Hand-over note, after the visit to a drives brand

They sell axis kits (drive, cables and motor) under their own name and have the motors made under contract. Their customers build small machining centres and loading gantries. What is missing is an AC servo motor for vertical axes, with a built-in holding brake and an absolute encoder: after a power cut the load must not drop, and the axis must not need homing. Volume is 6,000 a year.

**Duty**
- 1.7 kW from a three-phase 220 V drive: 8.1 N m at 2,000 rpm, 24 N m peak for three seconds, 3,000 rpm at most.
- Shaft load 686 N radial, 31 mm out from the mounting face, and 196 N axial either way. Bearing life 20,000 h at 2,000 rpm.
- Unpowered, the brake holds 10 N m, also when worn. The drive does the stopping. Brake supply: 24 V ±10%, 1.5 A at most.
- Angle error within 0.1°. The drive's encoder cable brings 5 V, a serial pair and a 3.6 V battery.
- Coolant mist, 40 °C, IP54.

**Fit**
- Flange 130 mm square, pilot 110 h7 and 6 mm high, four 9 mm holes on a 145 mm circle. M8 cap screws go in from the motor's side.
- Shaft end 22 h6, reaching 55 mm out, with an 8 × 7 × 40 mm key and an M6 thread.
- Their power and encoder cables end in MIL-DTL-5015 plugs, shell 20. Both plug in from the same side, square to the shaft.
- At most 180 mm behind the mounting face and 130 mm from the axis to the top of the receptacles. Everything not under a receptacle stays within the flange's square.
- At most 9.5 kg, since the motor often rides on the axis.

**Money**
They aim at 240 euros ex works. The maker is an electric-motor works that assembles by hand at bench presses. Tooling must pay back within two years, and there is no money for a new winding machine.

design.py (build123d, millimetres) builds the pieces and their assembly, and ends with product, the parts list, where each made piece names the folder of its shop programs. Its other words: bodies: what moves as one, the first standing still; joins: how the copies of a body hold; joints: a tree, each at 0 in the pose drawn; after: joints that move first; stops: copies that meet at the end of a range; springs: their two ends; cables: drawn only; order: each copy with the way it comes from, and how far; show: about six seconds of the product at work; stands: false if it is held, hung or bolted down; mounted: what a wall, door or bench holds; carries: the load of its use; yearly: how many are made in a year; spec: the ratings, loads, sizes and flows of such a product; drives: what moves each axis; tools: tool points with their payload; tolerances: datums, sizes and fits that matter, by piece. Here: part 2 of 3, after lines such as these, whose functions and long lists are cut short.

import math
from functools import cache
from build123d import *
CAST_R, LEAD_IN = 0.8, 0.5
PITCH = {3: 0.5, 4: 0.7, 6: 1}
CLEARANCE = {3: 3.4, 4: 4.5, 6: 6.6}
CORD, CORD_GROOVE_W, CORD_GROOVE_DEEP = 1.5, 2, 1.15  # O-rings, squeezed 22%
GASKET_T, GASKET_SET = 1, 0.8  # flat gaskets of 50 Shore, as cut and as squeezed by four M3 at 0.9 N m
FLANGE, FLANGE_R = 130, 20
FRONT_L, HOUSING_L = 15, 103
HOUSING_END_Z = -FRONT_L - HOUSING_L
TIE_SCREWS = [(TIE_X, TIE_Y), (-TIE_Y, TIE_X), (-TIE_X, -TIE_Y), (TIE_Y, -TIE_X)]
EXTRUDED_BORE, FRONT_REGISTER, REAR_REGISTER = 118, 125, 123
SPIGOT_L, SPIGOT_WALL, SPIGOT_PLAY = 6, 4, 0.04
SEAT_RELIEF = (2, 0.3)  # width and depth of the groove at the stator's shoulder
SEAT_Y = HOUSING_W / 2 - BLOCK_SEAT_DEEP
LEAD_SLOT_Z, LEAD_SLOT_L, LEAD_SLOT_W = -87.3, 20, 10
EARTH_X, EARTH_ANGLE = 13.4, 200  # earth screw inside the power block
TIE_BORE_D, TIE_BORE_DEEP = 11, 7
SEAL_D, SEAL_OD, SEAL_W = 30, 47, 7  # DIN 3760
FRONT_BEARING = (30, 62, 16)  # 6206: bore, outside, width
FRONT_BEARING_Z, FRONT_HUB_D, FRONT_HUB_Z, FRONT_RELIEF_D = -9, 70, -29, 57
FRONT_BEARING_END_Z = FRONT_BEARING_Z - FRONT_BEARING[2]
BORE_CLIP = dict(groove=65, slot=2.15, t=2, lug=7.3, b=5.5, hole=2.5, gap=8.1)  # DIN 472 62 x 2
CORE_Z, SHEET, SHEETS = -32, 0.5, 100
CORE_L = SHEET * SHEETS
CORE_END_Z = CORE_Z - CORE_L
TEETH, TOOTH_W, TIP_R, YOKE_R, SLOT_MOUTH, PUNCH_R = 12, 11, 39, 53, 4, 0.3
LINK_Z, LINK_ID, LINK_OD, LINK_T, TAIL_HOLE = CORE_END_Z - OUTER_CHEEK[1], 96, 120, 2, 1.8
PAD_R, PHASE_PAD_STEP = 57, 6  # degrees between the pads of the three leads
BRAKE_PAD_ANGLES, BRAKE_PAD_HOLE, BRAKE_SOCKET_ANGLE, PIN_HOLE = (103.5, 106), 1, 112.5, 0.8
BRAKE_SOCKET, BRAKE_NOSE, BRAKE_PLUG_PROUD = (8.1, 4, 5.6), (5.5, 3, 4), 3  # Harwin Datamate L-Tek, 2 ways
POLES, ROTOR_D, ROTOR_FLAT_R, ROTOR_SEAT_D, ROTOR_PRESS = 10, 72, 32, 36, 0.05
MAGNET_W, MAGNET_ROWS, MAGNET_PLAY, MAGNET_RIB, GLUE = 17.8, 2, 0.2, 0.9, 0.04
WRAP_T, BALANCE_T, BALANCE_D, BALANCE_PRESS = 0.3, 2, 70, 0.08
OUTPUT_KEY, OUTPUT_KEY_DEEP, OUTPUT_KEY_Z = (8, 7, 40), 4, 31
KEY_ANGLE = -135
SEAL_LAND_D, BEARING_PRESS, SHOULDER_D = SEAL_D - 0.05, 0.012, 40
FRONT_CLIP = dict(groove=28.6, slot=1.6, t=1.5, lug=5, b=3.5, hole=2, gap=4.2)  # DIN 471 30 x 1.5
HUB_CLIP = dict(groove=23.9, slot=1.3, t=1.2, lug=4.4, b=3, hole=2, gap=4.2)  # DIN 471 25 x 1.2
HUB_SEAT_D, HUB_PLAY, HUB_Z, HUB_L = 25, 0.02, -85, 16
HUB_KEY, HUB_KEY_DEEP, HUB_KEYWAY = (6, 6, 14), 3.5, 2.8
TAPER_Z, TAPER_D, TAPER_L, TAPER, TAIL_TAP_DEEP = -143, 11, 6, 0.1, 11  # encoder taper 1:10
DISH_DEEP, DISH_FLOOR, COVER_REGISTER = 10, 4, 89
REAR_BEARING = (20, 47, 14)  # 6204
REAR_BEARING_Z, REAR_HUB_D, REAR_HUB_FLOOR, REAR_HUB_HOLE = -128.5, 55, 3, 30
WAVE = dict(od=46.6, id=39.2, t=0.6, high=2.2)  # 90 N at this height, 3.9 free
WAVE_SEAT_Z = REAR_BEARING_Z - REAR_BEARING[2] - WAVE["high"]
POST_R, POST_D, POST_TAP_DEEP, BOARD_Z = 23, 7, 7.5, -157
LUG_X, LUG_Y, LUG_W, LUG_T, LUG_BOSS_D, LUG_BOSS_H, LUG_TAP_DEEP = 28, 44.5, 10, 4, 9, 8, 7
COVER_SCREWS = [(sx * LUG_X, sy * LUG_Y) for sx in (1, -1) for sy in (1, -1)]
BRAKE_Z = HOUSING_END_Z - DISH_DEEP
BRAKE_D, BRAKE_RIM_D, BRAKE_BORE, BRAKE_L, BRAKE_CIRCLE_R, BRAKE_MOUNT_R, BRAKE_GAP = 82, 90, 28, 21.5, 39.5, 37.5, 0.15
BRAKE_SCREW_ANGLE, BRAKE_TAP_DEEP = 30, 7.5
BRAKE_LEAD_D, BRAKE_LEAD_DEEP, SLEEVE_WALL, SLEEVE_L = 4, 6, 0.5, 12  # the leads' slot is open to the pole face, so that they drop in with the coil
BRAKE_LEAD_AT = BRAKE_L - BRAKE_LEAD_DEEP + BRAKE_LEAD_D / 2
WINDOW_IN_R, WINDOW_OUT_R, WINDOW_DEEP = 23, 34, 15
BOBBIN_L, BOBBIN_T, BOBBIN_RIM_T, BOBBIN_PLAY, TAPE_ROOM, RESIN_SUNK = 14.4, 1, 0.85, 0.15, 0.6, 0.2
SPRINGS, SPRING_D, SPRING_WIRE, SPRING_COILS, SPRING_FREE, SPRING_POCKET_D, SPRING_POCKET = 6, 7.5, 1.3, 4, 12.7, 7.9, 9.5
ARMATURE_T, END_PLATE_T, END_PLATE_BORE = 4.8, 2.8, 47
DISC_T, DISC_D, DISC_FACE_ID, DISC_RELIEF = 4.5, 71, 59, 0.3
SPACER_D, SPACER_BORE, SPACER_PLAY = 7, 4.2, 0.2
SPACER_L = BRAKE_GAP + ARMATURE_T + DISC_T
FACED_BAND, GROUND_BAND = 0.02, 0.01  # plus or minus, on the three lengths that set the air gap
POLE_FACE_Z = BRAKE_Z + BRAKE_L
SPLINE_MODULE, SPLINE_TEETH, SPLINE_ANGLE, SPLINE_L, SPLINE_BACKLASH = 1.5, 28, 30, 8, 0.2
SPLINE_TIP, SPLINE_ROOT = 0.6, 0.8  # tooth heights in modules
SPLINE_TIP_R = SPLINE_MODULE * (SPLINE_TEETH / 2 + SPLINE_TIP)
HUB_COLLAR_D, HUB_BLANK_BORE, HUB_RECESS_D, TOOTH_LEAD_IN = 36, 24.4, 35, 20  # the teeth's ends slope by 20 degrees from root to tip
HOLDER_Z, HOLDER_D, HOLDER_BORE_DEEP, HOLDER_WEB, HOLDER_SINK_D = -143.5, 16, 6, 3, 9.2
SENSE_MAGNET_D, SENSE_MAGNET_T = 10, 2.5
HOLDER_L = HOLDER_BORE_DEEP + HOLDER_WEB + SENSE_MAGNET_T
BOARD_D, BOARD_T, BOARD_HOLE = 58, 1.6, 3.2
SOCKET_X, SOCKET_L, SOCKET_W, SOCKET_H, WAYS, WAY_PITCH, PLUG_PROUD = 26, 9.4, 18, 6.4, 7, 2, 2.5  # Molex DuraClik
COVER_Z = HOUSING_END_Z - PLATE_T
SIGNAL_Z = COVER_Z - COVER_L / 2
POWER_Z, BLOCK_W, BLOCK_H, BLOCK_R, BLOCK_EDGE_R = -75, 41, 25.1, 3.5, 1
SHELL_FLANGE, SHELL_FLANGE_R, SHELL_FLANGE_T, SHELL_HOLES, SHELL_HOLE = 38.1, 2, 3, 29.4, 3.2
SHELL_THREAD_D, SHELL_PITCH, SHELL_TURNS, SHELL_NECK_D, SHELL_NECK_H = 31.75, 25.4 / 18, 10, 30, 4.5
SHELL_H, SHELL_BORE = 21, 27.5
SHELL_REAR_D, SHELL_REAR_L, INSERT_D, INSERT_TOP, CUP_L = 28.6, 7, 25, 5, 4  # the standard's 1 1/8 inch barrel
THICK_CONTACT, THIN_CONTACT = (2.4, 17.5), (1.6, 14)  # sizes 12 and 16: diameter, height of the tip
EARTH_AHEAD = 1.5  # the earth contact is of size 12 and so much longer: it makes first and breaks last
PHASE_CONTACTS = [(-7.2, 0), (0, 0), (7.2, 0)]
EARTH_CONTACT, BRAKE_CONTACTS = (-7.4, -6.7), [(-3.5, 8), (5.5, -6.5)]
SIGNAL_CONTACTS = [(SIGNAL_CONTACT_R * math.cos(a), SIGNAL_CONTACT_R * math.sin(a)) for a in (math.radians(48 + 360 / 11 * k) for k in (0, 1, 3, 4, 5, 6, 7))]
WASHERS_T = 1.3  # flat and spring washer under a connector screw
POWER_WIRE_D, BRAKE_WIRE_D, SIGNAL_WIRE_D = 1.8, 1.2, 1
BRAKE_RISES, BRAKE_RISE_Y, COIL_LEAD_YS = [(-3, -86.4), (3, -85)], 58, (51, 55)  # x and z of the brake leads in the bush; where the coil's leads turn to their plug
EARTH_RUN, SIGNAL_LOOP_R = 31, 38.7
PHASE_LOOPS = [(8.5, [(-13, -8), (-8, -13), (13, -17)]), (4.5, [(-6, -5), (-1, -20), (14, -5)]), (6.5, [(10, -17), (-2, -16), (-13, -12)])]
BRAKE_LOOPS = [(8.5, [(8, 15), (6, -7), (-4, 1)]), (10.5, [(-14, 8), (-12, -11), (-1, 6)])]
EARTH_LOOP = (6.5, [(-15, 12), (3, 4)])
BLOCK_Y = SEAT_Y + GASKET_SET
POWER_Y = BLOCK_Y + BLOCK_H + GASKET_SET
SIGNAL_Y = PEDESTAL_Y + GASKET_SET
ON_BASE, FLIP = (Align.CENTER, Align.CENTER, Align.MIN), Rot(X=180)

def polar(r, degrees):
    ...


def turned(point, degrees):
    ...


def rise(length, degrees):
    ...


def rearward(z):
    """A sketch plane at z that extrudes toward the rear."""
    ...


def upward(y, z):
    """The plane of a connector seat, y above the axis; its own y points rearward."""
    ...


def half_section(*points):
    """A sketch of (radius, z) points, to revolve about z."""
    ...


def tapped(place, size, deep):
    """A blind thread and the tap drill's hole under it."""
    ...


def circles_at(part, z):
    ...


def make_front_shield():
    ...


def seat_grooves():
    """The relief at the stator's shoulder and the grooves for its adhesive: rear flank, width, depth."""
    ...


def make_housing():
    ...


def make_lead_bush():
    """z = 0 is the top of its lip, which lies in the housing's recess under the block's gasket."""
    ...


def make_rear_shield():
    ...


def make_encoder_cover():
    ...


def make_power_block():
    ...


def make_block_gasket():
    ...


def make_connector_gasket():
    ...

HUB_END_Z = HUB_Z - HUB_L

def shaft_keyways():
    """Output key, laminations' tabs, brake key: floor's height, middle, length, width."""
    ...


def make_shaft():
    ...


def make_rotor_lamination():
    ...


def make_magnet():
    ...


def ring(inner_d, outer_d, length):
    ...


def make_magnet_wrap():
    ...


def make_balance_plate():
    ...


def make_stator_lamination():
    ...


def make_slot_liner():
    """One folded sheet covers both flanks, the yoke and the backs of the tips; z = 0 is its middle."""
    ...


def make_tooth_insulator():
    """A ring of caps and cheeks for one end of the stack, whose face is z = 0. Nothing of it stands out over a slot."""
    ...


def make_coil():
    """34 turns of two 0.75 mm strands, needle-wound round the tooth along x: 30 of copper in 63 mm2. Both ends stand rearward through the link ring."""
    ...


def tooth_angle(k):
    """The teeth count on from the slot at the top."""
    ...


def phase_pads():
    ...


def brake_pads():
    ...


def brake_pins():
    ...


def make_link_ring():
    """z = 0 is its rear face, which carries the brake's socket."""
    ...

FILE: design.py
def brake_nose_outline(play):
    """Two cut corners key the plug."""
    with BuildSketch() as outline:
        Rectangle(BRAKE_NOSE[0] + play, BRAKE_NOSE[1] + play)
        chamfer(outline.vertices().group_by(Axis.Y)[0], BRAKE_NOSE[1] / 4)
    return outline.sketch


def make_brake_socket():
    """z = 0 is its mouth."""
    with BuildPart() as socket:
        Box(*BRAKE_SOCKET, align=(Align.CENTER, Align.CENTER, Align.MAX))
        extrude(brake_nose_outline(0.04), amount=-BRAKE_NOSE[2], mode=Mode.SUBTRACT)
    return socket.part


def make_brake_plug():
    with BuildPart() as plug:
        Box(*BRAKE_SOCKET[:2], BRAKE_PLUG_PROUD, align=ON_BASE)
        extrude(brake_nose_outline(0), amount=-BRAKE_NOSE[2])
    return plug.part


# Brake

def brake_rim_line():
    """The pilot, which sits in the rear shield, and the wider outer pole."""
    pilot, rim, step = (BRAKE_D - SPIGOT_PLAY) / 2, BRAKE_RIM_D / 2, DISH_DEEP + LEAD_IN
    return [(pilot - LEAD_IN, 0), (pilot, LEAD_IN), (pilot, step), (rim - LEAD_IN, step), (rim, step + LEAD_IN), (rim, BRAKE_L - LEAD_IN), (rim - LEAD_IN, BRAKE_L)]


def make_brake_body():
    """z = 0 is its back, on the rear shield."""
    with BuildPart() as body:
        revolve(half_section((BRAKE_BORE / 2, 0), *brake_rim_line(), (BRAKE_BORE / 2, BRAKE_L)), Axis.Z)
        with BuildSketch(Plane.XY.offset(BRAKE_L)):
            Circle(WINDOW_OUT_R)
            Circle(WINDOW_IN_R, mode=Mode.SUBTRACT)
        extrude(amount=-WINDOW_DEEP, mode=Mode.SUBTRACT)
        with BuildSketch(Plane.XY.offset(BRAKE_L)):
            with Locations((0, WINDOW_OUT_R - 1)):
                Rectangle(BRAKE_LEAD_D, BRAKE_RIM_D / 2, align=(Align.CENTER, Align.MIN))
        extrude(amount=-BRAKE_LEAD_DEEP, mode=Mode.SUBTRACT)
        with Locations((0, 0, BRAKE_L)):
            with PolarLocations(BRAKE_CIRCLE_R, SPRINGS):
                Hole(SPRING_POCKET_D / 2, SPRING_POCKET)
        for x, y in PLATE_SCREWS:
            add(tapped(Location((x, y, BRAKE_L)), 4, BRAKE_TAP_DEEP), mode=Mode.SUBTRACT)
        for x, y in BRAKE_SCREWS:
            add(tapped(Location((x, y, 0), (180, 0, 0)), 4, BRAKE_TAP_DEEP), mode=Mode.SUBTRACT)
    return body.part


BOBBIN_IN_R, BOBBIN_OUT_R = WINDOW_IN_R + BOBBIN_PLAY, WINDOW_OUT_R - BOBBIN_PLAY
BOBBIN_BARREL_R = BOBBIN_IN_R + BOBBIN_T
BOBBIN_FLAT_R = WINDOW_OUT_R - TAPE_ROOM  # a flat on the flanges, level with the winding, keeps the gate's vestige off the window's wall


def make_brake_bobbin():
    with BuildPart() as bobbin:
        revolve(half_section((BOBBIN_IN_R, 0), (BOBBIN_OUT_R, 0), (BOBBIN_OUT_R, BOBBIN_RIM_T), (BOBBIN_BARREL_R, BOBBIN_T), (BOBBIN_BARREL_R, BOBBIN_L - BOBBIN_T),
                             (BOBBIN_OUT_R, BOBBIN_L - BOBBIN_RIM_T), (BOBBIN_OUT_R, BOBBIN_L), (BOBBIN_IN_R + rise(BOBBIN_L, 0.6), BOBBIN_L)), Axis.Z)
        fillet(circles_at(bobbin.part, BOBBIN_T) + circles_at(bobbin.part, BOBBIN_L - BOBBIN_T), BOBBIN_T / 3)
        split(bisect_by=Plane.XZ.offset(BOBBIN_FLAT_R), keep=Keep.BOTTOM)
    return bobbin.part


def make_brake_coil():
    """765 turns of 0.355 mm wire, wound in layers: 24 ohm, 24 W at 24 V."""
    with BuildPart() as coil:
        add(ring(2 * BOBBIN_BARREL_R + 0.02, 2 * (WINDOW_OUT_R - TAPE_ROOM), BOBBIN_L - 2 * BOBBIN_T))
        fillet(coil.edges().filter_by(GeomType.CIRCLE), BOBBIN_T / 3)
    return coil.part


def make_brake_resin():
    """It covers the bobbin, and fills the slot over the leads' sleeve; z = 0 is the brake's back."""
    top = BRAKE_L - RESIN_SUNK
    with BuildPart() as resin:
        with BuildSketch(Plane.XY.offset(top)):
            Circle(WINDOW_OUT_R - GLUE / 2)
            Circle(WINDOW_IN_R + GLUE / 2, mode=Mode.SUBTRACT)
        extrude(amount=BOBBIN_L + RESIN_SUNK - WINDOW_DEEP)
        with BuildSketch(upward(WINDOW_OUT_R - BOBBIN_PLAY / 2, BRAKE_LEAD_AT)):
            Rectangle(BRAKE_LEAD_D - GLUE, top - BRAKE_LEAD_AT, align=(Align.CENTER, Align.MAX))
            Circle((BRAKE_LEAD_D + GLUE) / 2, mode=Mode.SUBTRACT)
        extrude(amount=BRAKE_RIM_D / 2 - LEAD_IN - WINDOW_OUT_R)
    return resin.part


def make_lead_sleeve():
    return ring(BRAKE_LEAD_D - 2 * SLEEVE_WALL, BRAKE_LEAD_D, SLEEVE_L)


def make_brake_spring():
    return ring(SPRING_D - 2 * SPRING_WIRE, SPRING_D, SPRING_POCKET + BRAKE_GAP)


def make_armature():
    with BuildPart() as armature:
        add(ring(BRAKE_BORE, BRAKE_RIM_D, ARMATURE_T))
        with BuildSketch():
            with PolarLocations(BRAKE_CIRCLE_R + SPACER_D / 2, 3, BRAKE_SCREW_ANGLE):
                SlotCenterToCenter(SPACER_D, SPACER_D + SPACER_PLAY)
        extrude(amount=ARMATURE_T, mode=Mode.SUBTRACT)
    return armature.part


def make_end_plate():
    with BuildPart() as plate:
        add(ring(END_PLATE_BORE, BRAKE_RIM_D, END_PLATE_T))
        with PolarLocations(BRAKE_CIRCLE_R, 3, BRAKE_SCREW_ANGLE):
            Hole(CLEARANCE[4] / 2)
    return plate.part


def make_brake_spacer():
    return ring(SPACER_BORE, SPACER_D, SPACER_L)


def spline_outline(tip, root, thicker=0):
    """Involute teeth, tip and root in modules from the pitch circle."""
    pitch_r, pressure = SPLINE_MODULE * SPLINE_TEETH / 2, math.radians(SPLINE_ANGLE)
    involute = lambda a: math.tan(a) - a
    half = lambda r: math.degrees((math.pi * SPLINE_MODULE / 2 + thicker) / (2 * pitch_r) + involute(pressure) - involute(math.acos(pitch_r * math.cos(pressure) / r)))
    radii, step = (pitch_r - root * SPLINE_MODULE, pitch_r, pitch_r + tip * SPLINE_MODULE), 360 / SPLINE_TEETH
    with BuildSketch() as teeth:
        with BuildLine():
            for k in range(SPLINE_TEETH):
                up, down = ([polar(r, k * step + side * half(r)) for r in radii] for side in (-1, 1))
                ThreePointArc(*up)
                RadiusArc(up[-1], down[-1], -radii[-1])
                ThreePointArc(*down[::-1])
                RadiusArc(down[0], turned(up[0], step), -radii[0])
        make_face()
    return teeth.sketch


def friction_disc_moulding(stock=0):
    """A friction ring on a thinner web, whose teeth are chamfered from both sides; stock lies on the ring's faces."""
    tip_r, ring_r = SPLINE_MODULE * (SPLINE_TEETH / 2 - SPLINE_TIP), DISC_FACE_ID / 2
    face = [(tip_r - 1, DISC_RELIEF + 1 + LEAD_IN), (tip_r + LEAD_IN, DISC_RELIEF), (ring_r - DISC_RELIEF, DISC_RELIEF), (ring_r + stock, -stock), (DISC_D / 2, -stock)]
    with BuildPart() as disc:
        revolve(half_section(*face, *[(r, DISC_T - z) for r, z in face[::-1]]), Axis.Z)
        extrude(spline_outline(SPLINE_ROOT, SPLINE_TIP, SPLINE_BACKLASH), amount=DISC_T, mode=Mode.SUBTRACT)
    return disc.part


def make_friction_disc():
    return friction_disc_moulding()


def hub_core_outline():
    """The bore and keyway as sintered."""
    with BuildSketch() as outline:
        Circle(HUB_BLANK_BORE / 2)
        Rectangle(HUB_KEY[0] + HUB_PLAY, HUB_SEAT_D / 2 + HUB_KEYWAY, align=(Align.CENTER, Align.MIN))
    return outline.sketch


def hub_bore_line():
    """From the toothed end: the recess for the circlip, the bore and its lead-in."""
    bore, floor = HUB_SEAT_D / 2, HUB_CLIP["t"]
    return [(HUB_RECESS_D / 2, 0), (HUB_RECESS_D / 2, floor), (bore, floor), (bore, HUB_L - 1.2), (bore + LEAD_IN, HUB_L)]


def tooth_lead_in_line():
    root_r, reach = SPLINE_MODULE * (SPLINE_TEETH / 2 - SPLINE_ROOT) - 0.2, SPLINE_TIP_R + 0.5
    return [(root_r, 0), (reach, rise(reach - root_r, TOOTH_LEAD_IN))]


def make_brake_hub():
    """z = 0 is the toothed end."""
    with BuildPart() as hub:
        extrude(spline_outline(SPLINE_TIP, SPLINE_ROOT), amount=SPLINE_L)
        Cylinder(HUB_COLLAR_D / 2, HUB_L, align=ON_BASE)
        extrude(hub_core_outline(), amount=HUB_L, mode=Mode.SUBTRACT)
        revolve(half_section((0, 0), *hub_bore_line(), (0, HUB_L)), Axis.Z, mode=Mode.SUBTRACT)
        revolve(half_section(*tooth_lead_in_line(), (tooth_lead_in_line()[-1][0], 0)), Axis.Z, mode=Mode.SUBTRACT)
    return hub.part


# Encoder

def holder_bore_line():
    """z = 0 is the mouth; the taper closes rearward."""
    mouth = (TAPER_D - TAPER * (TAPER_Z - HOLDER_Z)) / 2
    return [(mouth + 0.3, 0), (mouth - TAPER * 0.3 / 2, -0.3), (mouth - TAPER * HOLDER_BORE_DEEP / 2, -HOLDER_BORE_DEEP)]


def make_magnet_holder():
    r, floor, seat = HOLDER_D / 2, SENSE_MAGNET_T - HOLDER_L, SENSE_MAGNET_D / 2 + GLUE
    with BuildPart() as holder:
        revolve(half_section(*holder_bore_line(), (CLEARANCE[4] / 2, -HOLDER_BORE_DEEP), (CLEARANCE[4] / 2, floor + (HOLDER_SINK_D - CLEARANCE[4]) / 2), (HOLDER_SINK_D / 2, floor),
                             (seat, floor), (seat, -HOLDER_L), (r - LEAD_IN, -HOLDER_L), (r, LEAD_IN - HOLDER_L), (r, -LEAD_IN), (r - LEAD_IN, 0)), Axis.Z)
    return holder.part


def make_sense_magnet():
    with BuildPart() as magnet:
        Cylinder(SENSE_MAGNET_D / 2, SENSE_MAGNET_T, align=ON_BASE)
        chamfer(magnet.edges().filter_by(GeomType.CIRCLE), 0.2)
    return magnet.part


def make_encoder_board():
    with BuildPart() as board:
        Cylinder(BOARD_D / 2, BOARD_T, align=ON_BASE)
        with PolarLocations(POST_R, 4, 45):
            Hole(BOARD_HOLE / 2)
    return board.part


def plug_outline(play):
    """The plug's section, with the rib that keys it."""
    with BuildSketch(Plane.YZ) as outline:
        with Locations((0, SOCKET_H / 2)):
            Rectangle(SOCKET_W - 2 + play, SOCKET_H - 2 + play)
            Rectangle(2 * WAY_PITCH + play, SOCKET_H / 2, align=(Align.CENTER, Align.MIN))
    return outline.sketch


def make_encoder_socket():
    """Its mouth is at x = 0."""
    with BuildPart() as socket:
        Box(SOCKET_L, SOCKET_W, SOCKET_H, align=(Align.MAX, Align.CENTER, Align.MIN))
        extrude(plug_outline(0.04), amount=1.5 - SOCKET_L, mode=Mode.SUBTRACT)
    return socket.part


def make_encoder_plug():
    with BuildPart() as plug:
        extrude(plug_outline(0), amount=1.5 - SOCKET_L)
        extrude(plug_outline(0), amount=PLUG_PROUD)
    return plug.part


# Standard parts

def make_connector_shell():
    """z = 0 is the flange's underside; the polarising key is at +y."""
    crest, neck, bore, top = SHELL_THREAD_D / 2, SHELL_NECK_D / 2, SHELL_BORE / 2, SHELL_FLANGE_T + SHELL_H
    thread = [(r, SHELL_FLANGE_T + SHELL_NECK_H + SHELL_PITCH * (k + f)) for k in range(SHELL_TURNS) for r, f in ((neck, 0.1), (crest, 0.45), (crest, 0.55), (neck, 0.9))]
    with BuildPart() as shell:
        with BuildSketch():
            RectangleRounded(SHELL_FLANGE, SHELL_FLANGE, SHELL_FLANGE_R)
            Circle(INSERT_D / 2, mode=Mode.SUBTRACT)
            with GridLocations(SHELL_HOLES, SHELL_HOLES, 2, 2):
                Circle(SHELL_HOLE / 2, mode=Mode.SUBTRACT)
        extrude(amount=SHELL_FLANGE_T)
        revolve(half_section((INSERT_D / 2, -SHELL_REAR_L), (SHELL_REAR_D / 2, -SHELL_REAR_L), (SHELL_REAR_D / 2, SHELL_FLANGE_T), (neck, SHELL_FLANGE_T), *thread,
                             (neck, top - 0.3), (neck - 0.3, top), (bore, top), (bore, INSERT_TOP), (INSERT_D / 2, INSERT_TOP)), Axis.Z)
        with Locations((0, bore - 0.3, INSERT_TOP)):
            Box(2, 1.8, top - INSERT_TOP - 2, align=ON_BASE)
    return shell.part


def connector_insert(thick, thin):
    with BuildPart() as insert:
        with BuildSketch(Plane.XY.offset(-SHELL_REAR_L)):
            Circle(INSERT_D / 2)
            for places, (d, _) in ((thick, THICK_CONTACT), (thin, THIN_CONTACT)):
                for place in places:
                    with Locations(place):
                        Circle(d / 2, mode=Mode.SUBTRACT)
        extrude(amount=SHELL_REAR_L + INSERT_TOP)
    return insert.part


def make_power_insert():
    return connector_insert([*PHASE_CONTACTS, EARTH_CONTACT], BRAKE_CONTACTS)


def make_signal_insert():
    return connector_insert([], SIGNAL_CONTACTS)


def contact(d, high):
    """A round-nosed pin with its solder cup behind the insert."""
    with BuildPart() as pin:
        with Locations((0, 0, -SHELL_REAR_L)):
            Cylinder(d / 2, SHELL_REAR_L + SHELL_FLANGE_T + high, align=ON_BASE)
        fillet(pin.edges().sort_by(Axis.Z)[-1], 0.45 * d)
        with Locations((0, 0, -SHELL_REAR_L - CUP_L)):
            Cylinder(d / 2 + 0.5, CUP_L, align=ON_BASE)
    return pin.part


def make_thick_contact():
    return contact(*THICK_CONTACT)


def make_earth_contact():
    return contact(THICK_CONTACT[0], THICK_CONTACT[1] + EARTH_AHEAD)


def make_thin_contact():
    return contact(*THIN_CONTACT)


def shank(d, length):
    return [(d / 2, 0), (d / 2, 0.12 * d - length), (0.38 * d, -length), (0, -length)]


def hex_socket(top, across, deep):
    with BuildPart() as socket:
        with BuildSketch(rearward(top)):
            RegularPolygon(across / 2, 6, major_radius=False)
        extrude(amount=deep)
    return socket.part


def cap_screw(d, length):
    """ISO 4762."""
    head, across = {4: (7, 3), 6: (10, 5)}[d]
    with BuildPart() as screw:
        revolve(half_section((0, d), (0.45 * head, d), (head / 2, 0.9 * d), (head / 2, 0), *shank(d, length)), Axis.Z)
        add(hex_socket(d, across, 0.55 * d), mode=Mode.SUBTRACT)
    return screw.part


def button_screw(length):
    """ISO 7380, M4."""
    with BuildPart() as screw:
        revolve(half_section((0, 2.2), (1.6, 2.2), (2.7, 1.65), (3.45, 0.9), (3.8, 0.3), (3.8, 0), *shank(4, length)), Axis.Z)
        add(hex_socket(2.2, 2.5, 1.3), mode=Mode.SUBTRACT)
    return screw.part


def countersunk_screw(length):
    """ISO 10642, M4."""
    with BuildPart() as screw:
        revolve(half_section((0, 0), (4.48, 0), (2, -2.48), *shank(4, length)[1:]), Axis.Z)
        add(hex_socket(0, 2.5, 1.5), mode=Mode.SUBTRACT)
    return screw.part


def pan_screw(d, length, washers=0):
    """ISO 7045; with washers, a DIN 6900 screw assembly whose z = 0 is the underside of its flat washer."""
    head, high = {3: (5.6, 2.4), 4: (8, 3.1)}[d]
    top = washers + high
    stack = [(d * 0.7, washers), (d * 0.7, washers - 0.1), (d * 0.95, washers - 0.1), (d * 0.95, 0.6), (d * 0.7, 0.6), (d * 0.7, 0.5), (d + 0.2, 0.5), (d + 0.2, 0)] if washers else []
    with BuildPart() as screw:
        revolve(half_section((0, top), (0.28 * head, top), (0.43 * head, top - 0.25 * high), (head / 2, top - 0.55 * high), (head / 2, washers), *stack,
                             *shank(d, length - washers)), Axis.Z)
        with BuildSketch(rearward(top)):
            Rectangle(d, d / 4)
            Rectangle(d / 4, d)
        extrude(amount=0.6 * high, mode=Mode.SUBTRACT)
    return screw.part


def make_spring_washer():
    """DIN 127 B, M4, pressed flat."""
    with BuildPart() as washer:
        add(ring(4.1, 7.6, 0.9))
        with Locations(Location((3.8, 0, 0.45), (30, 0, 0))):
            Box(3.8, 0.3, 3.6, mode=Mode.SUBTRACT)
    return washer.part


LUG_PALM_T, LUG_REACH, LUG_BARREL_D = 0.8, 12, 3.2  # DIN 46234 4-1


def make_earth_terminal():
    with BuildPart() as terminal:
        with BuildSketch():
            Circle(4)
            Rectangle(LUG_REACH - 1, LUG_BARREL_D - 0.6, align=(Align.MIN, Align.CENTER))
            Circle(4.3 / 2, mode=Mode.SUBTRACT)
        extrude(amount=LUG_PALM_T)
        with BuildSketch(Plane.YZ.offset(LUG_REACH)):
            with Locations((0, LUG_BARREL_D / 2 + 0.05)):
                Circle(LUG_BARREL_D / 2)
        extrude(amount=-5)
    return terminal.part


def bearing_rings(bore, outside, width, shoulder):
    """The inner ring, and the outer ring with its two seals."""
    seal = outside / 2 - (shoulder - bore) / 2 + 1
    with BuildPart() as inner:
        add(ring(bore, shoulder, width))
        chamfer(inner.edges().filter_by(GeomType.CIRCLE).group_by(SortBy.RADIUS)[0], 0.6)
    with BuildPart() as outer:
        half = [(shoulder / 2 + 0.3, 0.4), (seal, 0.4), (seal, 0), (outside / 2 - 0.6, 0), (outside / 2, 0.6)]
        revolve(half_section(*half, *[(r, width - z) for r, z in half[::-1]]), Axis.Z)
    return inner.part, outer.part


def make_shaft_seal():
    """z = 0 is the air side."""
    r, h, w = SEAL_LAND_D / 2, (SEAL_OD - SEAL_LAND_D) / 2, SEAL_W
    case = [(0.93, 0), (1, 0.1), (1, 0.9), (0.93, 1), (0.76, 1), (0.72, 0.95), (0.72, 0.28)]
    lip = [(0.3, 0.28), (0.25, 0.42), (0.3, 0.56), (0.3, 0.76), (0.36, 0.8), (0.36, 0.88), (0.3, 0.95), (0.23, 0.95), (0, 0.72), (0.205, 0.28), (0.22, 0)]
    with BuildPart() as seal:
        revolve(half_section(*[(r + a * h, b * w) for a, b in case], *[(r + a * w, b * w) for a, b in lip]), Axis.Z)
    return seal.part


def o_ring(register):
    """Round as sold; its squeeze shows as a slight overlap with groove and bore."""
    with BuildPart() as cord:
        Torus((register - SPIGOT_PLAY) / 2 - CORD_GROOVE_DEEP + CORD / 2 - 0.1, CORD / 2)
    return cord.part


def make_wave_spring():
    wave = (WAVE["high"] - WAVE["t"]) / 2
    edges = [Edge.make_spline([(*polar(d / 2, a), wave + wave * math.cos(math.radians(3 * a))) for a in range(0, 360, 10)], periodic=True) for d in (WAVE["id"], WAVE["od"])]
    with BuildPart() as spring:
        extrude(Face.make_surface_from_curves(*edges), amount=WAVE["t"], dir=(0, 0, 1))
    return spring.part


def shaft_circlip(groove, slot, t, lug, b, hole, gap):
    inner, across = groove / 2, gap / 2 + hole
    with BuildPart() as clip:
        with BuildSketch() as flat:
            with Locations((0, 0.2 * b)):
                Circle(inner + 0.8 * b)
            with Locations((-across, -0.6 * inner), (across, -0.6 * inner)):
                Rectangle(2 * hole, inner + lug, align=(Align.CENTER, Align.MAX))
            Circle(inner + lug, mode=Mode.INTERSECT)
            Circle(inner, mode=Mode.SUBTRACT)
            Rectangle(gap, inner + 2 * lug, align=(Align.CENTER, Align.MAX), mode=Mode.SUBTRACT)
            fillet(flat.vertices(), 0.15 * b)
            with Locations(*[(side * across, -math.sqrt((inner + lug - hole) ** 2 - across**2)) for side in (-1, 1)]):
                Circle(hole / 2, mode=Mode.SUBTRACT)
        extrude(amount=t)
    return clip.part


def bore_circlip(groove, slot, t, lug, b, hole, gap):
    outer, reach, across = groove / 2, groove / 2 - lug + hole, gap / 2 + hole
    turn = math.asin(across / reach)
    with BuildPart() as clip:
        with BuildSketch() as flat:
            Circle(outer + b)
            with Locations((0, -0.2 * b)):
                Circle(outer - 0.8 * b, mode=Mode.SUBTRACT)
            with Locations(Rot(Z=math.degrees(turn)) * Pos(-gap / 4, -outer)):
                Rectangle(2 * hole + gap / 2, 2 * lug)
            mirror(about=Plane.YZ)
            Circle(outer, mode=Mode.INTERSECT)
            Rectangle(gap, 2 * outer, align=(Align.CENTER, Align.MAX), mode=Mode.SUBTRACT)
            fillet(flat.vertices(), 0.2 * b)
            with Locations(*[(side * across, -reach * math.cos(turn)) for side in (-1, 1)]):
                Circle(hole / 2, mode=Mode.SUBTRACT)
        extrude(amount=t)
    return clip.part


def parallel_key(width, high, length):
    with BuildPart() as key:
        with BuildSketch():
            SlotOverall(length, width)
        extrude(amount=high)
        chamfer(key.edges().group_by(Axis.Z)[0] + key.edges().group_by(Axis.Z)[-1], 0.3)
    return key.part


# Places

MOTOR = Plane.YZ.location * Pos(0, FLANGE / 2, 0)
ROTOR = MOTOR * Rot(Z=KEY_ANGLE)
POWER, SIGNAL = MOTOR * upward(POWER_Y, POWER_Z).location, MOTOR * upward(SIGNAL_Y, SIGNAL_Z).location
EARTH = MOTOR * upward(SEAT_Y, POWER_Z).location * Pos(EARTH_X, 0) * Rot(Z=EARTH_ANGLE)
SHELL_SCREWS = [(sx * SHELL_HOLES / 2, sy * SHELL_HOLES / 2, SHELL_FLANGE_T) for sx in (1, -1) for sy in (1, -1)]
PLATE_SCREWS, BRAKE_SCREWS = ([polar(r, BRAKE_SCREW_ANGLE + 120 * k) for k in range(3)] for r in (BRAKE_CIRCLE_R, BRAKE_MOUNT_R))
BRAKE_MOUTH_Z = LINK_Z - LINK_T - BRAKE_SOCKET[2]
BRAKE_MOUTH = MOTOR * Pos(*polar(PAD_R, BRAKE_SOCKET_ANGLE), BRAKE_MOUTH_Z) * Rot(Z=BRAKE_SOCKET_ANGLE + 90) * FLIP
SPRING_PLACES = [polar(BRAKE_CIRCLE_R, 360 / SPRINGS * k) for k in range(SPRINGS)]
BOARD_SCREWS = [polar(POST_R, 45 + 90 * k) for k in range(4)]
END_PLATE_Z = POLE_FACE_Z + SPACER_L
WINDOW_Z = POLE_FACE_Z - WINDOW_DEEP
SENSE_Z = HOLDER_Z - HOLDER_L
GASKET_SUNK = Pos(Z=-(GASKET_T + GASKET_SET) / 2)
BLOCK_SCREW_L, SIGNAL_SCREW_L = 35, 10

if __name__ == "__main__":
    stator_sheet, insulator, liner, coil = make_stator_lamination(), make_tooth_insulator(), make_slot_liner(), make_coil()
    rotor_sheet, magnet = make_rotor_lamination(), make_magnet()
    front_inner, front_outer = bearing_rings(*FRONT_BEARING, 40)
    rear_inner, rear_outer = bearing_rings(*REAR_BEARING, 28.6)
    balance_plate, spring, spacer, gasket = make_balance_plate(), make_brake_spring(), make_brake_spacer(), make_connector_gasket()
    shell, thick_contact, thin_contact = make_connector_shell(), make_thick_contact(), make_thin_contact()
    front_screw, rear_screw, short_screw, plate_screw = cap_screw(6, 20), cap_screw(6, 16), cap_screw(4, 10), button_screw(18)
    board_screw, block_screw, signal_screw = pan_screw(3, 8), pan_screw(3, BLOCK_SCREW_L, WASHERS_T), pan_screw(3, SIGNAL_SCREW_L, WASHERS_T)
    output_way, _, hub_way = shaft_keyways()
    assembly = Compound(children=[
        MOTOR * Pos(Z=-FRONT_L) * make_housing(),  # Housing-1
        MOTOR * make_front_shield(),  # Front shield-1
        MOTOR * Pos(Z=HOUSING_END_Z) * make_rear_shield(),  # Rear shield-1
        MOTOR * Pos(Z=COVER_Z) * make_encoder_cover(),  # Encoder cover-1
        MOTOR * upward(BLOCK_Y, POWER_Z).location * make_power_block(),  # Power block-1
        *[MOTOR * Pos(x, y, -TIE_BORE_DEEP) * front_screw for x, y in TIE_SCREWS],  # Front screw
        *[MOTOR * Pos(x, y, COVER_Z) * FLIP * rear_screw for x, y in TIE_SCREWS],  # Rear screw
        *[MOTOR * Pos(x, y, COVER_Z - LUG_T) * FLIP * short_screw for x, y in COVER_SCREWS],  # Cover screw
        MOTOR * Pos(Z=SPIGOT_L / 2 - FRONT_L) * o_ring(FRONT_REGISTER),  # Front O-ring-1
        MOTOR * Pos(Z=HOUSING_END_Z + SPIGOT_L / 2) * o_ring(REAR_REGISTER),  # Rear O-ring-1
        MOTOR * Pos(Z=COVER_Z - SPIGOT_L / 2) * o_ring(COVER_REGISTER),  # Cover O-ring-1
        MOTOR * FLIP * make_shaft_seal(),  # Shaft seal-1
        MOTOR * Pos(Z=FRONT_BEARING_END_Z) * front_outer,  # Front bearing outer-1
        MOTOR * Pos(Z=FRONT_BEARING_END_Z - BORE_CLIP["t"]) * bore_circlip(**BORE_CLIP),  # Bore circlip-1
        MOTOR * Pos(Z=REAR_BEARING_Z - REAR_BEARING[2]) * rear_outer,  # Rear bearing outer-1
        MOTOR * Pos(Z=WAVE_SEAT_Z) * make_wave_spring(),  # Wave spring-1
        *[MOTOR * Pos(Z=CORE_Z - SHEET * (k + 1)) * Rot(Z=tooth_angle(0)) * stator_sheet for k in range(SHEETS)],  # Stator lamination
        *[MOTOR * Rot(Z=tooth_angle(0)) * end * insulator for end in (Pos(Z=CORE_Z), Pos(Z=CORE_END_Z) * FLIP)],  # Tooth insulator
        *[MOTOR * Pos(Z=CORE_Z - CORE_L / 2) * Rot(Z=tooth_angle(k)) * liner for k in range(TEETH)],  # Slot liner
        *[MOTOR * Pos(Z=CORE_Z - CORE_L / 2) * Rot(Z=tooth_angle(k)) * coil for k in range(TEETH)],  # Coil
        MOTOR * Pos(Z=LINK_Z - LINK_T) * make_link_ring(),  # Link ring-1
        BRAKE_MOUTH * make_brake_socket(),  # Brake socket-1
        BRAKE_MOUTH * make_brake_plug(),  # Brake plug-1

        MOTOR * upward(SEAT_Y, LEAD_SLOT_Z).location * make_lead_bush(),  # Lead bush-1
        ROTOR * make_shaft(),  # Shaft-1
        ROTOR * upward(*output_way[:2]).location * Rot(Z=90) * parallel_key(*OUTPUT_KEY),  # Output key-1
        ROTOR * Pos(Z=FRONT_BEARING_END_Z) * front_inner,  # Front bearing inner-1
        ROTOR * Pos(Z=FRONT_BEARING_Z) * shaft_circlip(**FRONT_CLIP),  # Front circlip-1
        *[ROTOR * Pos(Z=z) * balance_plate for z in (CORE_Z, CORE_END_Z - BALANCE_T)],  # Balance plate
        *[ROTOR * Pos(Z=CORE_Z - SHEET * (k + 1)) * rotor_sheet for k in range(SHEETS)],  # Rotor lamination
        *[ROTOR * Pos(Z=CORE_Z - CORE_L / MAGNET_ROWS * (row + 1) + GLUE / 2) * Rot(Z=360 / POLES * k) * magnet for row in range(MAGNET_ROWS) for k in range(POLES)],  # Magnet
        ROTOR * Pos(Z=CORE_END_Z) * make_magnet_wrap(),  # Magnet wrap-1
        ROTOR * upward(*hub_way[:2]).location * Rot(Z=90) * parallel_key(*HUB_KEY),  # Brake key-1
        ROTOR * Pos(Z=HUB_END_Z) * make_brake_hub(),  # Brake hub-1
        ROTOR * Pos(Z=HUB_END_Z) * shaft_circlip(**HUB_CLIP),  # Hub circlip-1
        ROTOR * Pos(Z=END_PLATE_Z - DISC_T) * make_friction_disc(),  # Friction disc-1
        ROTOR * Pos(Z=REAR_BEARING_Z - REAR_BEARING[2]) * rear_inner,  # Rear bearing inner-1
        ROTOR * Pos(Z=HOLDER_Z) * make_magnet_holder(),  # Magnet holder-1
        ROTOR * Pos(Z=SENSE_Z + SENSE_MAGNET_T + HOLDER_SINK_D / 2 - 4.48) * FLIP * countersunk_screw(12),  # Holder screw-1
        ROTOR * Pos(Z=SENSE_Z) * make_sense_magnet(),  # Sense magnet-1
        MOTOR * Pos(Z=BRAKE_Z) * make_brake_body(),  # Brake body-1
        MOTOR * Pos(Z=WINDOW_Z) * make_brake_bobbin(),  # Brake bobbin-1
        MOTOR * Pos(Z=WINDOW_Z + BOBBIN_T) * make_brake_coil(),  # Brake coil-1
        MOTOR * Pos(Z=BRAKE_Z) * make_brake_resin(),  # Brake resin-1
        MOTOR * upward(WINDOW_OUT_R, BRAKE_Z + BRAKE_LEAD_AT).location * make_lead_sleeve(),  # Lead sleeve-1
        *[MOTOR * Pos(x, y, POLE_FACE_Z - SPRING_POCKET) * spring for x, y in SPRING_PLACES],  # Brake spring
        *[MOTOR * Pos(x, y, POLE_FACE_Z) * spacer for x, y in PLATE_SCREWS],  # Brake spacer
        MOTOR * Pos(Z=POLE_FACE_Z + BRAKE_GAP) * make_armature(),  # Armature-1
        MOTOR * Pos(Z=END_PLATE_Z) * make_end_plate(),  # End plate-1
        *[MOTOR * Pos(x, y, END_PLATE_Z + END_PLATE_T) * plate_screw for x, y in PLATE_SCREWS],  # End plate screw
        *[MOTOR * Pos(x, y, BRAKE_Z - DISH_FLOOR) * FLIP * short_screw for x, y in BRAKE_SCREWS],  # Brake screw
        MOTOR * Pos(Z=BOARD_Z - BOARD_T) * make_encoder_board(),  # Encoder board-1
        MOTOR * Pos(SOCKET_X, 0, BOARD_Z) * make_encoder_socket(),  # Encoder socket-1
        MOTOR * Pos(SOCKET_X, 0, BOARD_Z) * make_encoder_plug(),  # Encoder plug-1
        *[MOTOR * Pos(x, y, BOARD_Z - BOARD_T) * FLIP * board_screw for x, y in BOARD_SCREWS],  # Board screw
        EARTH * make_earth_terminal(),  # Earth terminal-1
        EARTH * Pos(Z=LUG_PALM_T) * make_spring_washer(),  # Earth washer-1
        EARTH * Pos(Z=LUG_PALM_T + 0.9) * pan_screw(4, 5),  # Earth screw-1
        MOTOR * upward(BLOCK_Y, POWER_Z).location * GASKET_SUNK * make_block_gasket(),  # Block gasket-1
        *[seat * GASKET_SUNK * gasket for seat in (POWER, SIGNAL)],  # Connector gasket
        POWER * shell,  # Power shell-1
        POWER * make_power_insert(),  # Power insert-1
        *[POWER * Pos(x, y) * thick_contact for x, y in PHASE_CONTACTS],  # Phase contact
        POWER * Pos(*EARTH_CONTACT) * make_earth_contact(),  # Earth contact-1
        *[POWER * Pos(x, y) * thin_contact for x, y in BRAKE_CONTACTS],  # Brake contact
        *[POWER * Pos(*place) * block_screw for place in SHELL_SCREWS],  # Block screw
        SIGNAL * shell,  # Signal shell-1
        SIGNAL * make_signal_insert(),  # Signal insert-1
        *[SIGNAL * Pos(x, y) * thin_contact for x, y in SIGNAL_CONTACTS],  # Signal contact
        *[SIGNAL * Pos(*place) * signal_screw for place in SHELL_SCREWS],  # Signal screw
    ])


def point(x, y, z):
    """Motor coordinates to the product's."""
    return [round(v, 3) for v in (MOTOR * Pos(x, y, z)).position]


def lead(d, finish, *corners):
    """A wire through these corners, each (x, y, z) and bent at 3.2 diameters, or (x, y, z, radius)."""
    radii = [c[3] if len(c) > 3 else 3.2 * d for c in corners[1:]]
    corners, stops = [Vector(point(*c[:3])) for c in corners], []
    ways = [(b - a).normalized() for a, b in zip(corners, corners[1:])]
    for corner, radius, before, after in zip(corners[1:], radii, ways, ways[1:]):
        back = rise(radius, before.get_angle(after) / 2)
        stops += [(corner - before * back, before), (corner + after * back, after)]
    stops = [(corners[0], ways[0]), *stops, (corners[-1], ways[-1])]
    stops = [stops[0], *[b for a, b in zip(stops, stops[1:]) if (b[0] - a[0]).length > 0.3]]
    return {"d": d, "finish": finish, "through": [["frame", [round(v, 2) for v in at], [round(v, 3) for v in way]] for at, way in stops]}


def cup(seat_y, seat_z, place, below=0):
    """The mouth of a contact's solder cup."""
    return place[0], seat_y - SHELL_REAR_L - CUP_L - below, seat_z - place[1]


def slack_loop(high, corners, place):
    """Round the inside of the power block and up to a contact."""
    return [*[(x, SEAT_Y + high, POWER_Z - y) for x, y in (*corners, place)], cup(POWER_Y, POWER_Z, place)]


def phase_lead(pad, loop, place, colour):
    z = LINK_Z + 3.2 * POWER_WIRE_D + 0.04
    return lead(POWER_WIRE_D, colour, (*pad, LINK_Z), (*pad, z), (pad[0], SEAT_Y + loop[0], z), *slack_loop(*loop, place))


def brake_lead(pad, rise_at, loop, place):
    """From the link ring's front face to the power connector."""
    x, z = rise_at
    return lead(BRAKE_WIRE_D, "yellow plastic", (*pad, LINK_Z), (*pad, z), (x, BRAKE_RISE_Y, z), (x, SEAT_Y + loop[0], z), *slack_loop(*loop, place))


def brake_coil_lead(side, y, pin):
    """From its splice in the sleeve to the plug."""
    x, z = side * (BRAKE_WIRE_D / 2 + 0.1), BRAKE_Z + BRAKE_LEAD_AT
    return lead(BRAKE_WIRE_D, "yellow plastic", (x, WINDOW_OUT_R - TAPE_ROOM, z), (x, y, z), (*pin, z), (*pin, BRAKE_MOUTH_Z - BRAKE_PLUG_PROUD))


def earth_lead():
    run = [(EARTH_X + x, SEAT_Y + LUG_BARREL_D / 2, POWER_Z - y) for x, y in (polar(LUG_REACH, EARTH_ANGLE), polar(EARTH_RUN, EARTH_ANGLE))]
    return lead(POWER_WIRE_D, "green plastic", *run, *slack_loop(*EARTH_LOOP, EARTH_CONTACT))


def signal_lead(k, place, colour):
    """The long way round the board, so that the cover comes off far enough to pull the plug."""
    y, z, r = WAY_PITCH * ((WAYS - 1) / 2 - k), BOARD_Z + SOCKET_H / 2, SIGNAL_LOOP_R - 1.1 * SIGNAL_WIRE_D * k
    first, *loop, last = [(*polar(r / math.cos(math.radians(18)), angle), z) for angle in range(-18, -199, -36)]
    mouth = cup(SIGNAL_Y, SIGNAL_Z, place)
    return lead(SIGNAL_WIRE_D, colour, (SOCKET_X + PLUG_PROUD, y, z), (r, y, z), first, *[(*corner, r) for corner in loop], last, (*polar(r + 2, 125), (z + mouth[2]) / 2),
                cup(SIGNAL_Y, SIGNAL_Z, place, 5 + k), mouth)


def copies(name, count, first=1):
    return [f"{name}-{k}" for k in range(first, first + count)]


def put(names, way, travel):
    return {"put": [names] if isinstance(names, str) else names, "from": way, "travel": travel}


def wound(name, how="wound"):
    return {"put": [name], "in_place": how}


def made(name, material, finish, **more):
    return {name: {"folder": name.lower().replace(" ", "_"), "material": material, "finish": finish, **more}}


def bought(name, what, material, finish, grams, **more):
    return {name: {"bought": what, "material": material, "finish": finish, "grams": grams, **more}}


def sems(name, length, grams):
    thread = {"male": True, "d": 3, "pitch": PITCH[3], "from": [0, 0, 0], "to": [0, 0, WASHERS_T - length]}
    return bought(name, f"pan head screw M3 x {length} with captive spring and flat washer, DIN 6900", "steel", "nickel", grams, threads=[thread])


def held_length(r, length, band):
    """A ring's top face, placed from its underside."""
    return {"datums": [[r, 0, 0]], "features": [{"at": [r, 0, length], "place": band}]}


def way_of(place, local):
    return [round(v, 4) for v in (place * Pos(*local)).position - place.position]


FRONT, REAR, UP, FAR = [1, 0, 0], [-1, 0, 0], [0, 0, 1], [0, 1, 0]
KEY_WAY = way_of(ROTOR, (0, 1, 0))
STATOR_SHEETS, ROTOR_SHEETS, MAGNETS = copies("Stator lamination", SHEETS), copies("Rotor lamination", SHEETS), copies("Magnet", POLES * MAGNET_ROWS)
COILS, INSULATORS, LINERS, BRAKE_SPRINGS = copies("Coil", TEETH), copies("Tooth insulator", 2), copies("Slot liner", TEETH), copies("Brake spring", SPRINGS)
OVER_GROOVES = [sheet for k, sheet in enumerate(STATOR_SHEETS) if any(z < CORE_Z - SHEET * (k + 0.5) < z + wide for z, wide, _ in seat_grooves())]
POWER_CONNECTOR = ["Power shell-1", "Power insert-1", *copies("Phase contact", 3), "Earth contact-1", *copies("Brake contact", 2)]
SIGNAL_CONNECTOR = ["Signal shell-1", "Signal insert-1", *copies("Signal contact", WAYS)]
LOCKED_SCREWS = {"Housing-1": [*copies("Front screw", 4), *copies("Rear screw", 4), *copies("Block screw", 4)], "Rear shield-1": [*copies("Cover screw", 4), *copies("Board screw", 4)],
                 "Brake body-1": [*copies("Brake screw", 3), *copies("End plate screw", 3)], "Shaft-1": ["Holder screw-1"]}
POWER_RECEPTACLE = "box receptacle MS3102A, shell 20, 500 V, three pins of 23 A, a leading earth pin of 23 A and two pins of 13 A"
SIGNAL_RECEPTACLE = "box receptacle MS3102A20-29P, seven contacts fitted"
FRONT_BALL_BEARING = "deep-groove ball bearing 6206-2RS, 30 x 62 x 16"
REAR_BALL_BEARING = "deep-groove ball bearing 6204-2RS, 20 x 47 x 14"
OLIVE, BLACK = "#3f4d36 paint", "#1d2024 paint"

product = {
    "name": "AC servo motor, 130 mm flange, 1.7 kW, with holding brake",
    "yearly": 6000,
    "pieces": {
        **made("Housing", "aluminium 6063-T6", "#2a2e35 paint"),
        **made("Front shield", "aluminium A380", "aluminium", inside=BLACK),  # painted black all over, then turned bright at face, pilot and bores
        **made("Rear shield", "aluminium A380", BLACK),
        **made("Encoder cover", "aluminium A380", BLACK),
        **made("Power block", "aluminium A380", "#15171a paint"),
        **made("Shaft", "steel C45", "bright steel"),
        **made("Stator lamination", "electrical steel M400-50A", "steel"),
        **made("Rotor lamination", "electrical steel M400-50A", "steel"),  # from strip with a bonding varnish
        **made("Tooth insulator", "PA6-GF30 V0", "#d8c98a plastic"),
        **made("Slot liner", "PET", "white plastic"),  # class F polyester film between two layers of fleece
        **made("Link ring", "FR4", "green"),
        **made("Balance plate", "aluminium 5052-H32", "aluminium"),
        **made("Brake body", "mild steel S235", "zinc steel"),
        **made("Brake bobbin", "PA6-GF30 V0", "blue plastic"),
        **made("Brake spring", "spring steel", "blackened steel"),
        **made("Brake spacer", "free-cutting steel 11SMnPb30", "zinc steel"),
        **made("Armature", "mild steel S235", "blackened steel"),
        **made("End plate", "mild steel S235", "blackened steel"),
        **made("Friction disc", "bakelite", "#7a4a32 plastic"),  # a phenolic holding-brake compound with a static friction of 0.35 or more on steel up to 150 C
        **made("Brake hub", "sintered steel", "steel"),
        **made("Magnet holder", "brass C360", "brass"),
        **made("Encoder board", "FR4", "green"),
        **made("Block gasket", "rubber NBR", "black rubber"),
        **made("Connector gasket", "rubber NBR", "black rubber"),
        **made("Lead bush", "rubber NBR", "black rubber"),
        **bought("Coil", "enamelled copper winding wire, class F, 2 x 0.75 mm, 34 turns", "copper", "copper", 42),
        **bought("Brake coil", "enamelled copper winding wire, class F, 0.355 mm, 765 turns, 24 V 24 W", "copper", "copper", 123),
        **bought("Brake resin", "epoxy potting resin", "epoxy", "black plastic", 1),
        **bought("Lead sleeve", "varnished glass-fibre insulating sleeve 3 x 0.5, cut to length", "glass fibre", "white plastic", 0.1),
        **bought("Magnet", "loaf magnet NdFeB N48SH, 25 x 17.8 x 4, nickel-plated", "NdFeB", "nickel", 12),
        **bought("Magnet wrap", "resin-impregnated glass banding tape, 0.3 mm", "glass fibre", "#d9cf9f plastic", 6),
        **bought("Sense magnet", "diametral disc magnet NdFeB N35SH, 10 x 2.5, 150 C", "NdFeB", "nickel", 1.5),
        **bought("Front bearing inner", FRONT_BALL_BEARING, "bearing steel 100Cr6", "bright steel", 60),
        **bought("Front bearing outer", FRONT_BALL_BEARING, "bearing steel 100Cr6", "bright steel", 140),
        **bought("Rear bearing inner", REAR_BALL_BEARING, "bearing steel 100Cr6", "bright steel", 32),
        **bought("Rear bearing outer", REAR_BALL_BEARING, "bearing steel 100Cr6", "bright steel", 74),
        **bought("Wave spring", "wave spring washer for bearing 6204, 46.6 x 39.2 x 0.6, 90 N", "spring steel", "bright steel", 2.3, flexible=True),
        **bought("Bore circlip", "bore circlip DIN 472 62 x 2, groove 65 x 2.15", "spring steel", "blackened spring steel", 12, flexible=True),
        **bought("Front circlip", "shaft circlip DIN 471 30 x 1.5, groove 28.6 x 1.6", "spring steel", "blackened spring steel", 3.2, flexible=True),
        **bought("Hub circlip", "shaft circlip DIN 471 25 x 1.2, groove 23.9 x 1.3", "spring steel", "blackened spring steel", 1.8, flexible=True),
        **bought("Shaft seal", "rotary shaft seal 30 x 47 x 7, type A, nbr", "rubber", "black rubber", 16),
        "Front O-ring": {"bought": "ORING 122x1.5", "material": "rubber NBR"},
        "Rear O-ring": {"bought": "ORING 120x1.5", "material": "rubber NBR"},
        "Cover O-ring": {"bought": "ORING 86x1.5", "material": "rubber NBR"},
        **bought("Output key", "parallel key DIN6885 A 8 x 7 x 40, steel C45", "steel C45", "bright steel", 17),
        **bought("Brake key", "parallel key DIN6885 A 6 x 6 x 14, steel C45", "steel C45", "bright steel", 3.6),
        "Front screw": {"bought": "ISO4762 M6x20", "finish": "blackened steel"},
        "Rear screw": {"bought": "ISO4762 M6x16", "finish": "zinc steel"},
        "Cover screw": {"bought": "ISO4762 M4x10", "finish": "zinc steel"},
        "Brake screw": {"bought": "ISO4762 M4x10", "finish": "zinc steel"},
        "End plate screw": {"bought": "ISO7380 M4x18", "finish": "zinc steel"},
        "Holder screw": {"bought": "ISO10642 M4x12", "finish": "stainless steel"},
        "Board screw": {"bought": "ISO7045 M3x8", "finish": "zinc steel"},
        "Earth screw": {"bought": "ISO7045 M4x5", "finish": "zinc steel"},  # ends clear of the stator behind the wall
        **bought("Earth washer", "spring lock washer M4, DIN 127 B, 4.1 x 7.6 x 0.9", "zinc steel", "zinc steel", 0.2),
        **bought("Earth terminal", "stamped crimp lug DIN 46234 4-1", "copper, tinned", "tin", 0.7),
        **sems("Block screw", BLOCK_SCREW_L, 2.2),
        **sems("Signal screw", SIGNAL_SCREW_L, 1.1),
        **bought("Encoder socket", "keyed board socket Molex DuraClik 502352-0700, 7 ways, 125 C", "PA9T", "white plastic", 1),
        **bought("Encoder plug", "keyed crimp plug Molex DuraClik 560123-0700, 7 ways, 125 C", "PBT", "white plastic", 0.7),
        **bought("Brake socket", "keyed board socket Harwin Datamate L-Tek, 2 ways, 3 A, 125 C", "PPS", "black plastic", 0.3),
        **bought("Brake plug", "keyed crimp plug Harwin Datamate L-Tek, 2 ways, 3 A, 125 C", "PPS", "black plastic", 0.3),
        **bought("Power shell", POWER_RECEPTACLE, "aluminium", OLIVE, 19),
        **bought("Power insert", POWER_RECEPTACLE, "rubber CR", "black plastic", 7),
        **bought("Phase contact", POWER_RECEPTACLE, "brass", "silver", 1.4),
        **bought("Earth contact", POWER_RECEPTACLE, "brass", "silver", 1.4),
        **bought("Brake contact", POWER_RECEPTACLE, "brass", "silver", 0.6),
        **bought("Signal shell", SIGNAL_RECEPTACLE, "aluminium", OLIVE, 19),
        **bought("Signal insert", SIGNAL_RECEPTACLE, "rubber CR", "black plastic", 7),
        **bought("Signal contact", SIGNAL_RECEPTACLE, "brass", "silver", 0.6),
    },
    "tolerances": {  # the brake's air gap is 0.1 to 0.2 when new
        "Brake spacer": held_length((SPACER_D + SPACER_BORE) / 4, SPACER_L, FACED_BAND),
        "Friction disc": held_length((DISC_D + DISC_FACE_ID) / 4, DISC_T, FACED_BAND),
        "Armature": held_length(WINDOW_OUT_R, ARMATURE_T, GROUND_BAND),
    },
    "bodies": {
        "frame": ["Housing-1"],
        "rotor": ["Shaft-1", "Output key-1", "Front bearing inner-1", "Front circlip-1", *copies("Balance plate", 2), *ROTOR_SHEETS, *MAGNETS, "Magnet wrap-1",
                  "Brake key-1", "Brake hub-1", "Hub circlip-1", "Rear bearing inner-1", "Magnet holder-1", "Holder screw-1", "Sense magnet-1",
                  "Friction disc-1"],  # the disc turns with the hub, and floats along its teeth within the air gap
        "armature": ["Armature-1"],
    },
    "joins": [
        *[[a, b, "weld"] for a, b in zip(STATOR_SHEETS, STATOR_SHEETS[1:])],
        *[[sheet, "Housing-1", "glue" if sheet in OVER_GROOVES else "press"] for sheet in STATOR_SHEETS[round(SEAT_RELIEF[0] / SHEET):]],  # shrunk in and bonded; the first lie over the relief
        *[[name, sheet, "glue"] for name, sheet in zip(INSULATORS, (STATOR_SHEETS[0], STATOR_SHEETS[-1]))],  # by the impregnating varnish
        *[[name, STATOR_SHEETS[SHEETS // 2], "glue"] for name in LINERS],  # likewise
        *[[name, insulator, "tie"] for name in COILS for insulator in INSULATORS],
        *[[name, "Link ring-1", "solder"] for name in (*COILS, "Brake socket-1")],
        *[[a, b, "glue"] for a, b in zip(ROTOR_SHEETS, ROTOR_SHEETS[1:])],  # stacked on a keyed mandrel and baked into one pack
        *[[name, "Shaft-1", "press"] for name in ROTOR_SHEETS],  # pressed on wet with the stator's retaining adhesive, which also fills the tabs' play
        *[[name, "Shaft-1", "press"] for name in (*copies("Balance plate", 2), "Front bearing inner-1", "Rear bearing inner-1", "Output key-1", "Brake key-1")],
        *[[name, ROTOR_SHEETS[SHEETS // MAGNET_ROWS * (k // POLES) + SHEETS // 4], "glue"] for k, name in enumerate(MAGNETS)],
        *[["Magnet wrap-1", name, "glue"] for name in MAGNETS],
        *[[plate, sheet, "glue"] for plate, sheet in zip(copies("Balance plate", 2), (ROTOR_SHEETS[0], ROTOR_SHEETS[-1]))],  # by the magnets' adhesive
        ["Sense magnet-1", "Magnet holder-1", "glue"],
        ["Shaft seal-1", "Front shield-1", "press"],
        ["Brake coil-1", "Brake bobbin-1", "tie"],
        ["Brake resin-1", "Brake body-1", "glue"],
        ["Brake resin-1", "Brake bobbin-1", "glue"],
        ["Lead sleeve-1", "Brake body-1", "glue"],  # by the resin
        ["Encoder socket-1", "Encoder board-1", "solder"],
        *[[f"{unit} plug-1", f"{unit} socket-1", "press"] for unit in ("Encoder", "Brake")],  # the plugs' latches, which fingers undo
        *[[screw, host, "glue"] for host, screws in LOCKED_SCREWS.items() for screw in screws],  # thread-locker, which also seals the threads under the block
    ],
    "joints": [
        {"name": "shaft", "type": "hinge", "on": "frame", "moves": "rotor", "at": point(0, 0, FRONT_BEARING_Z), "axis": FRONT, "after": {"brake": BRAKE_GAP}},
        # The brake coil works this slide. At 120 C and 21.6 V it has 490 ampere-turns, and pulls with 990 N against 558 N of springs;
        # across a gap worn to 0.35 it still pulls with 585 N against 522 N.
        {"name": "brake", "type": "slide", "on": "frame", "moves": "armature", "at": point(0, 0, POLE_FACE_Z), "axis": REAR, "range": [0, BRAKE_GAP]},
    ],
    "stops": [
        {"joint": "brake", "at": 0, "between": ["Armature-1", "Friction disc-1"]},
        {"joint": "brake", "at": BRAKE_GAP, "between": ["Armature-1", "Brake body-1"]},
    ],
    "springs": [{"copy": name, "from": ["frame", point(x, y, POLE_FACE_Z - SPRING_POCKET)], "to": ["armature", point(x, y, POLE_FACE_Z + BRAKE_GAP)]}
                for name, (x, y) in zip(BRAKE_SPRINGS, SPRING_PLACES)],
    "drives": [
        # Warm, 136 turns a phase give 1.02 N m/A: 8 A rated and, as the teeth saturate, 26 A peak; 138 V at 2,000 rpm and 204 V at 3,000
        {"joint": "shaft", "by": ["Coil-1", "Magnet-1"], "rated": 8.1, "peak": 24, "speed": 18000, "brake": True},
    ],
    "tools": [{"on": "Shaft-1", "at": point(0, 0, OUTPUT_KEY_Z), "payload_kg": 70}],  # the rated radial load of 686 N, as a mass
    # Supplies, all from the drive in its cabinet, which holds their fuses and the overload trip:
    #   220 V three-phase, 8 A rated and 26 A for three seconds: three size 12 contacts, 1 mm2 PTFE leads, link ring, coils in star
    #   protective earth: a leading size 12 contact, 1 mm2, ring terminal on the housing's bare milled seat
    #   24 V, 1 A, from the drive's brake relay, which its stop circuit drops: two size 16 contacts, 0.25 mm2, link ring, brake plug, brake coil
    #   5 V, 70 mA, and 15 uA from a 3.6 V back-up battery: signal connector, encoder plug and board, with the RS-485 pair and the screen
    "cables": [
        *map(phase_lead, phase_pads(), PHASE_LOOPS, PHASE_CONTACTS[::-1], ("red plastic", "white plastic", "black plastic")),
        earth_lead(),
        *map(brake_lead, brake_pads(), BRAKE_RISES, BRAKE_LOOPS, BRAKE_CONTACTS),
        *map(brake_coil_lead, (-1, 1), COIL_LEAD_YS, brake_pins()[::-1]),
        *[signal_lead(k, SIGNAL_CONTACTS[k], f"{colour} plastic") for k, colour in enumerate(("green", "brown", "orange", "white", "blue", "black", "red"))],
    ],
    "order": [
        {"group": "stator", "steps": [
            {"put": STATOR_SHEETS[:1]},
            *[put(sheet, REAR, 3) for sheet in STATOR_SHEETS[1:]],
            put(INSULATORS[0], FRONT, 10),
            put(INSULATORS[1], REAR, 10),
            put(LINERS, REAR, 70),
            *[wound(name) for name in COILS]]},
        {"group": "links", "steps": [{"put": ["Link ring-1"]}, put("Brake socket-1", REAR, 10)]},
        {"group": "rotor pack", "steps": [{"put": ROTOR_SHEETS[:1]}, *[put(sheet, REAR, 3) for sheet in ROTOR_SHEETS[1:]]]},
        {"group": "wound housing", "steps": [
            {"put": ["Housing-1"]},
            put("@stator", REAR, 105),
            put("Lead bush-1", UP, 10),
            put("@links", REAR, 30),  # its five leads go out through the bush first, from the open rear; then the coils' ends are soldered
            put("Front O-ring-1", FRONT, 10)]},
        {"group": "front end", "steps": [
            {"put": ["Front shield-1"]},
            put(["Front bearing outer-1", "Front bearing inner-1"], REAR, 25),
            put("Bore circlip-1", REAR, 10)]},
        {"group": "brake coil", "steps": [{"put": ["Brake bobbin-1"]}, wound("Brake coil-1")]},
        {"group": "brake", "steps": [
            {"put": ["Brake body-1"]},
            put("@brake coil", FRONT, 20),
            put("Lead sleeve-1", FRONT, 12),
            wound("Brake resin-1", "poured"),
            put(BRAKE_SPRINGS, FRONT, 20),
            put("Armature-1", FRONT, 10),
            put(copies("Brake spacer", 3), FRONT, 15),
            put("Friction disc-1", FRONT, 10),
            put("End plate-1", FRONT, 10),
            put(copies("End plate screw", 3), FRONT, 25)]},
        {"group": "rear end", "steps": [
            {"put": ["Rear shield-1"]},
            put("Wave spring-1", FRONT, 40),
            put("Rear O-ring-1", FRONT, 30),
            put("Cover O-ring-1", REAR, 40)]},
        {"put": ["Shaft-1"]},  # the motor is built up on its shaft, whose far end stands on the anvil at each pressing, so that no force passes through balls
        put("Balance plate-1", REAR, 125),
        put("@rotor pack", REAR, 125),  # bore, seat and keyway wetted with adhesive
        put("Balance plate-2", REAR, 75),
        *[put(name, way_of(ROTOR, (*polar(1, 360 / POLES * k), 0)), 10) for k, name in enumerate(MAGNETS)],
        wound("Magnet wrap-1"),
        put("Brake key-1", KEY_WAY, 30),
        put("Brake hub-1", REAR, 70),
        put("Hub circlip-1", REAR, 55),
        put("@front end", FRONT, 90),  # pressed by a sleeve on the inner ring, through the seal's bore
        put("Front circlip-1", FRONT, 70),
        put("@wound housing", REAR, 140),  # lowered on guide rods, against the magnets' pull
        put(copies("Front screw", 4), FRONT, 35),
        put("@brake", REAR, 65),  # released with 24 V, so that the disc floats, and turned onto the hub's teeth by hand before anything is pressed
        put("Brake plug-1", REAR, 20),
        put(["Rear bearing outer-1", "Rear bearing inner-1"], REAR, 25),  # pressed by its inner ring, with the output end on the anvil and the flange clear of it
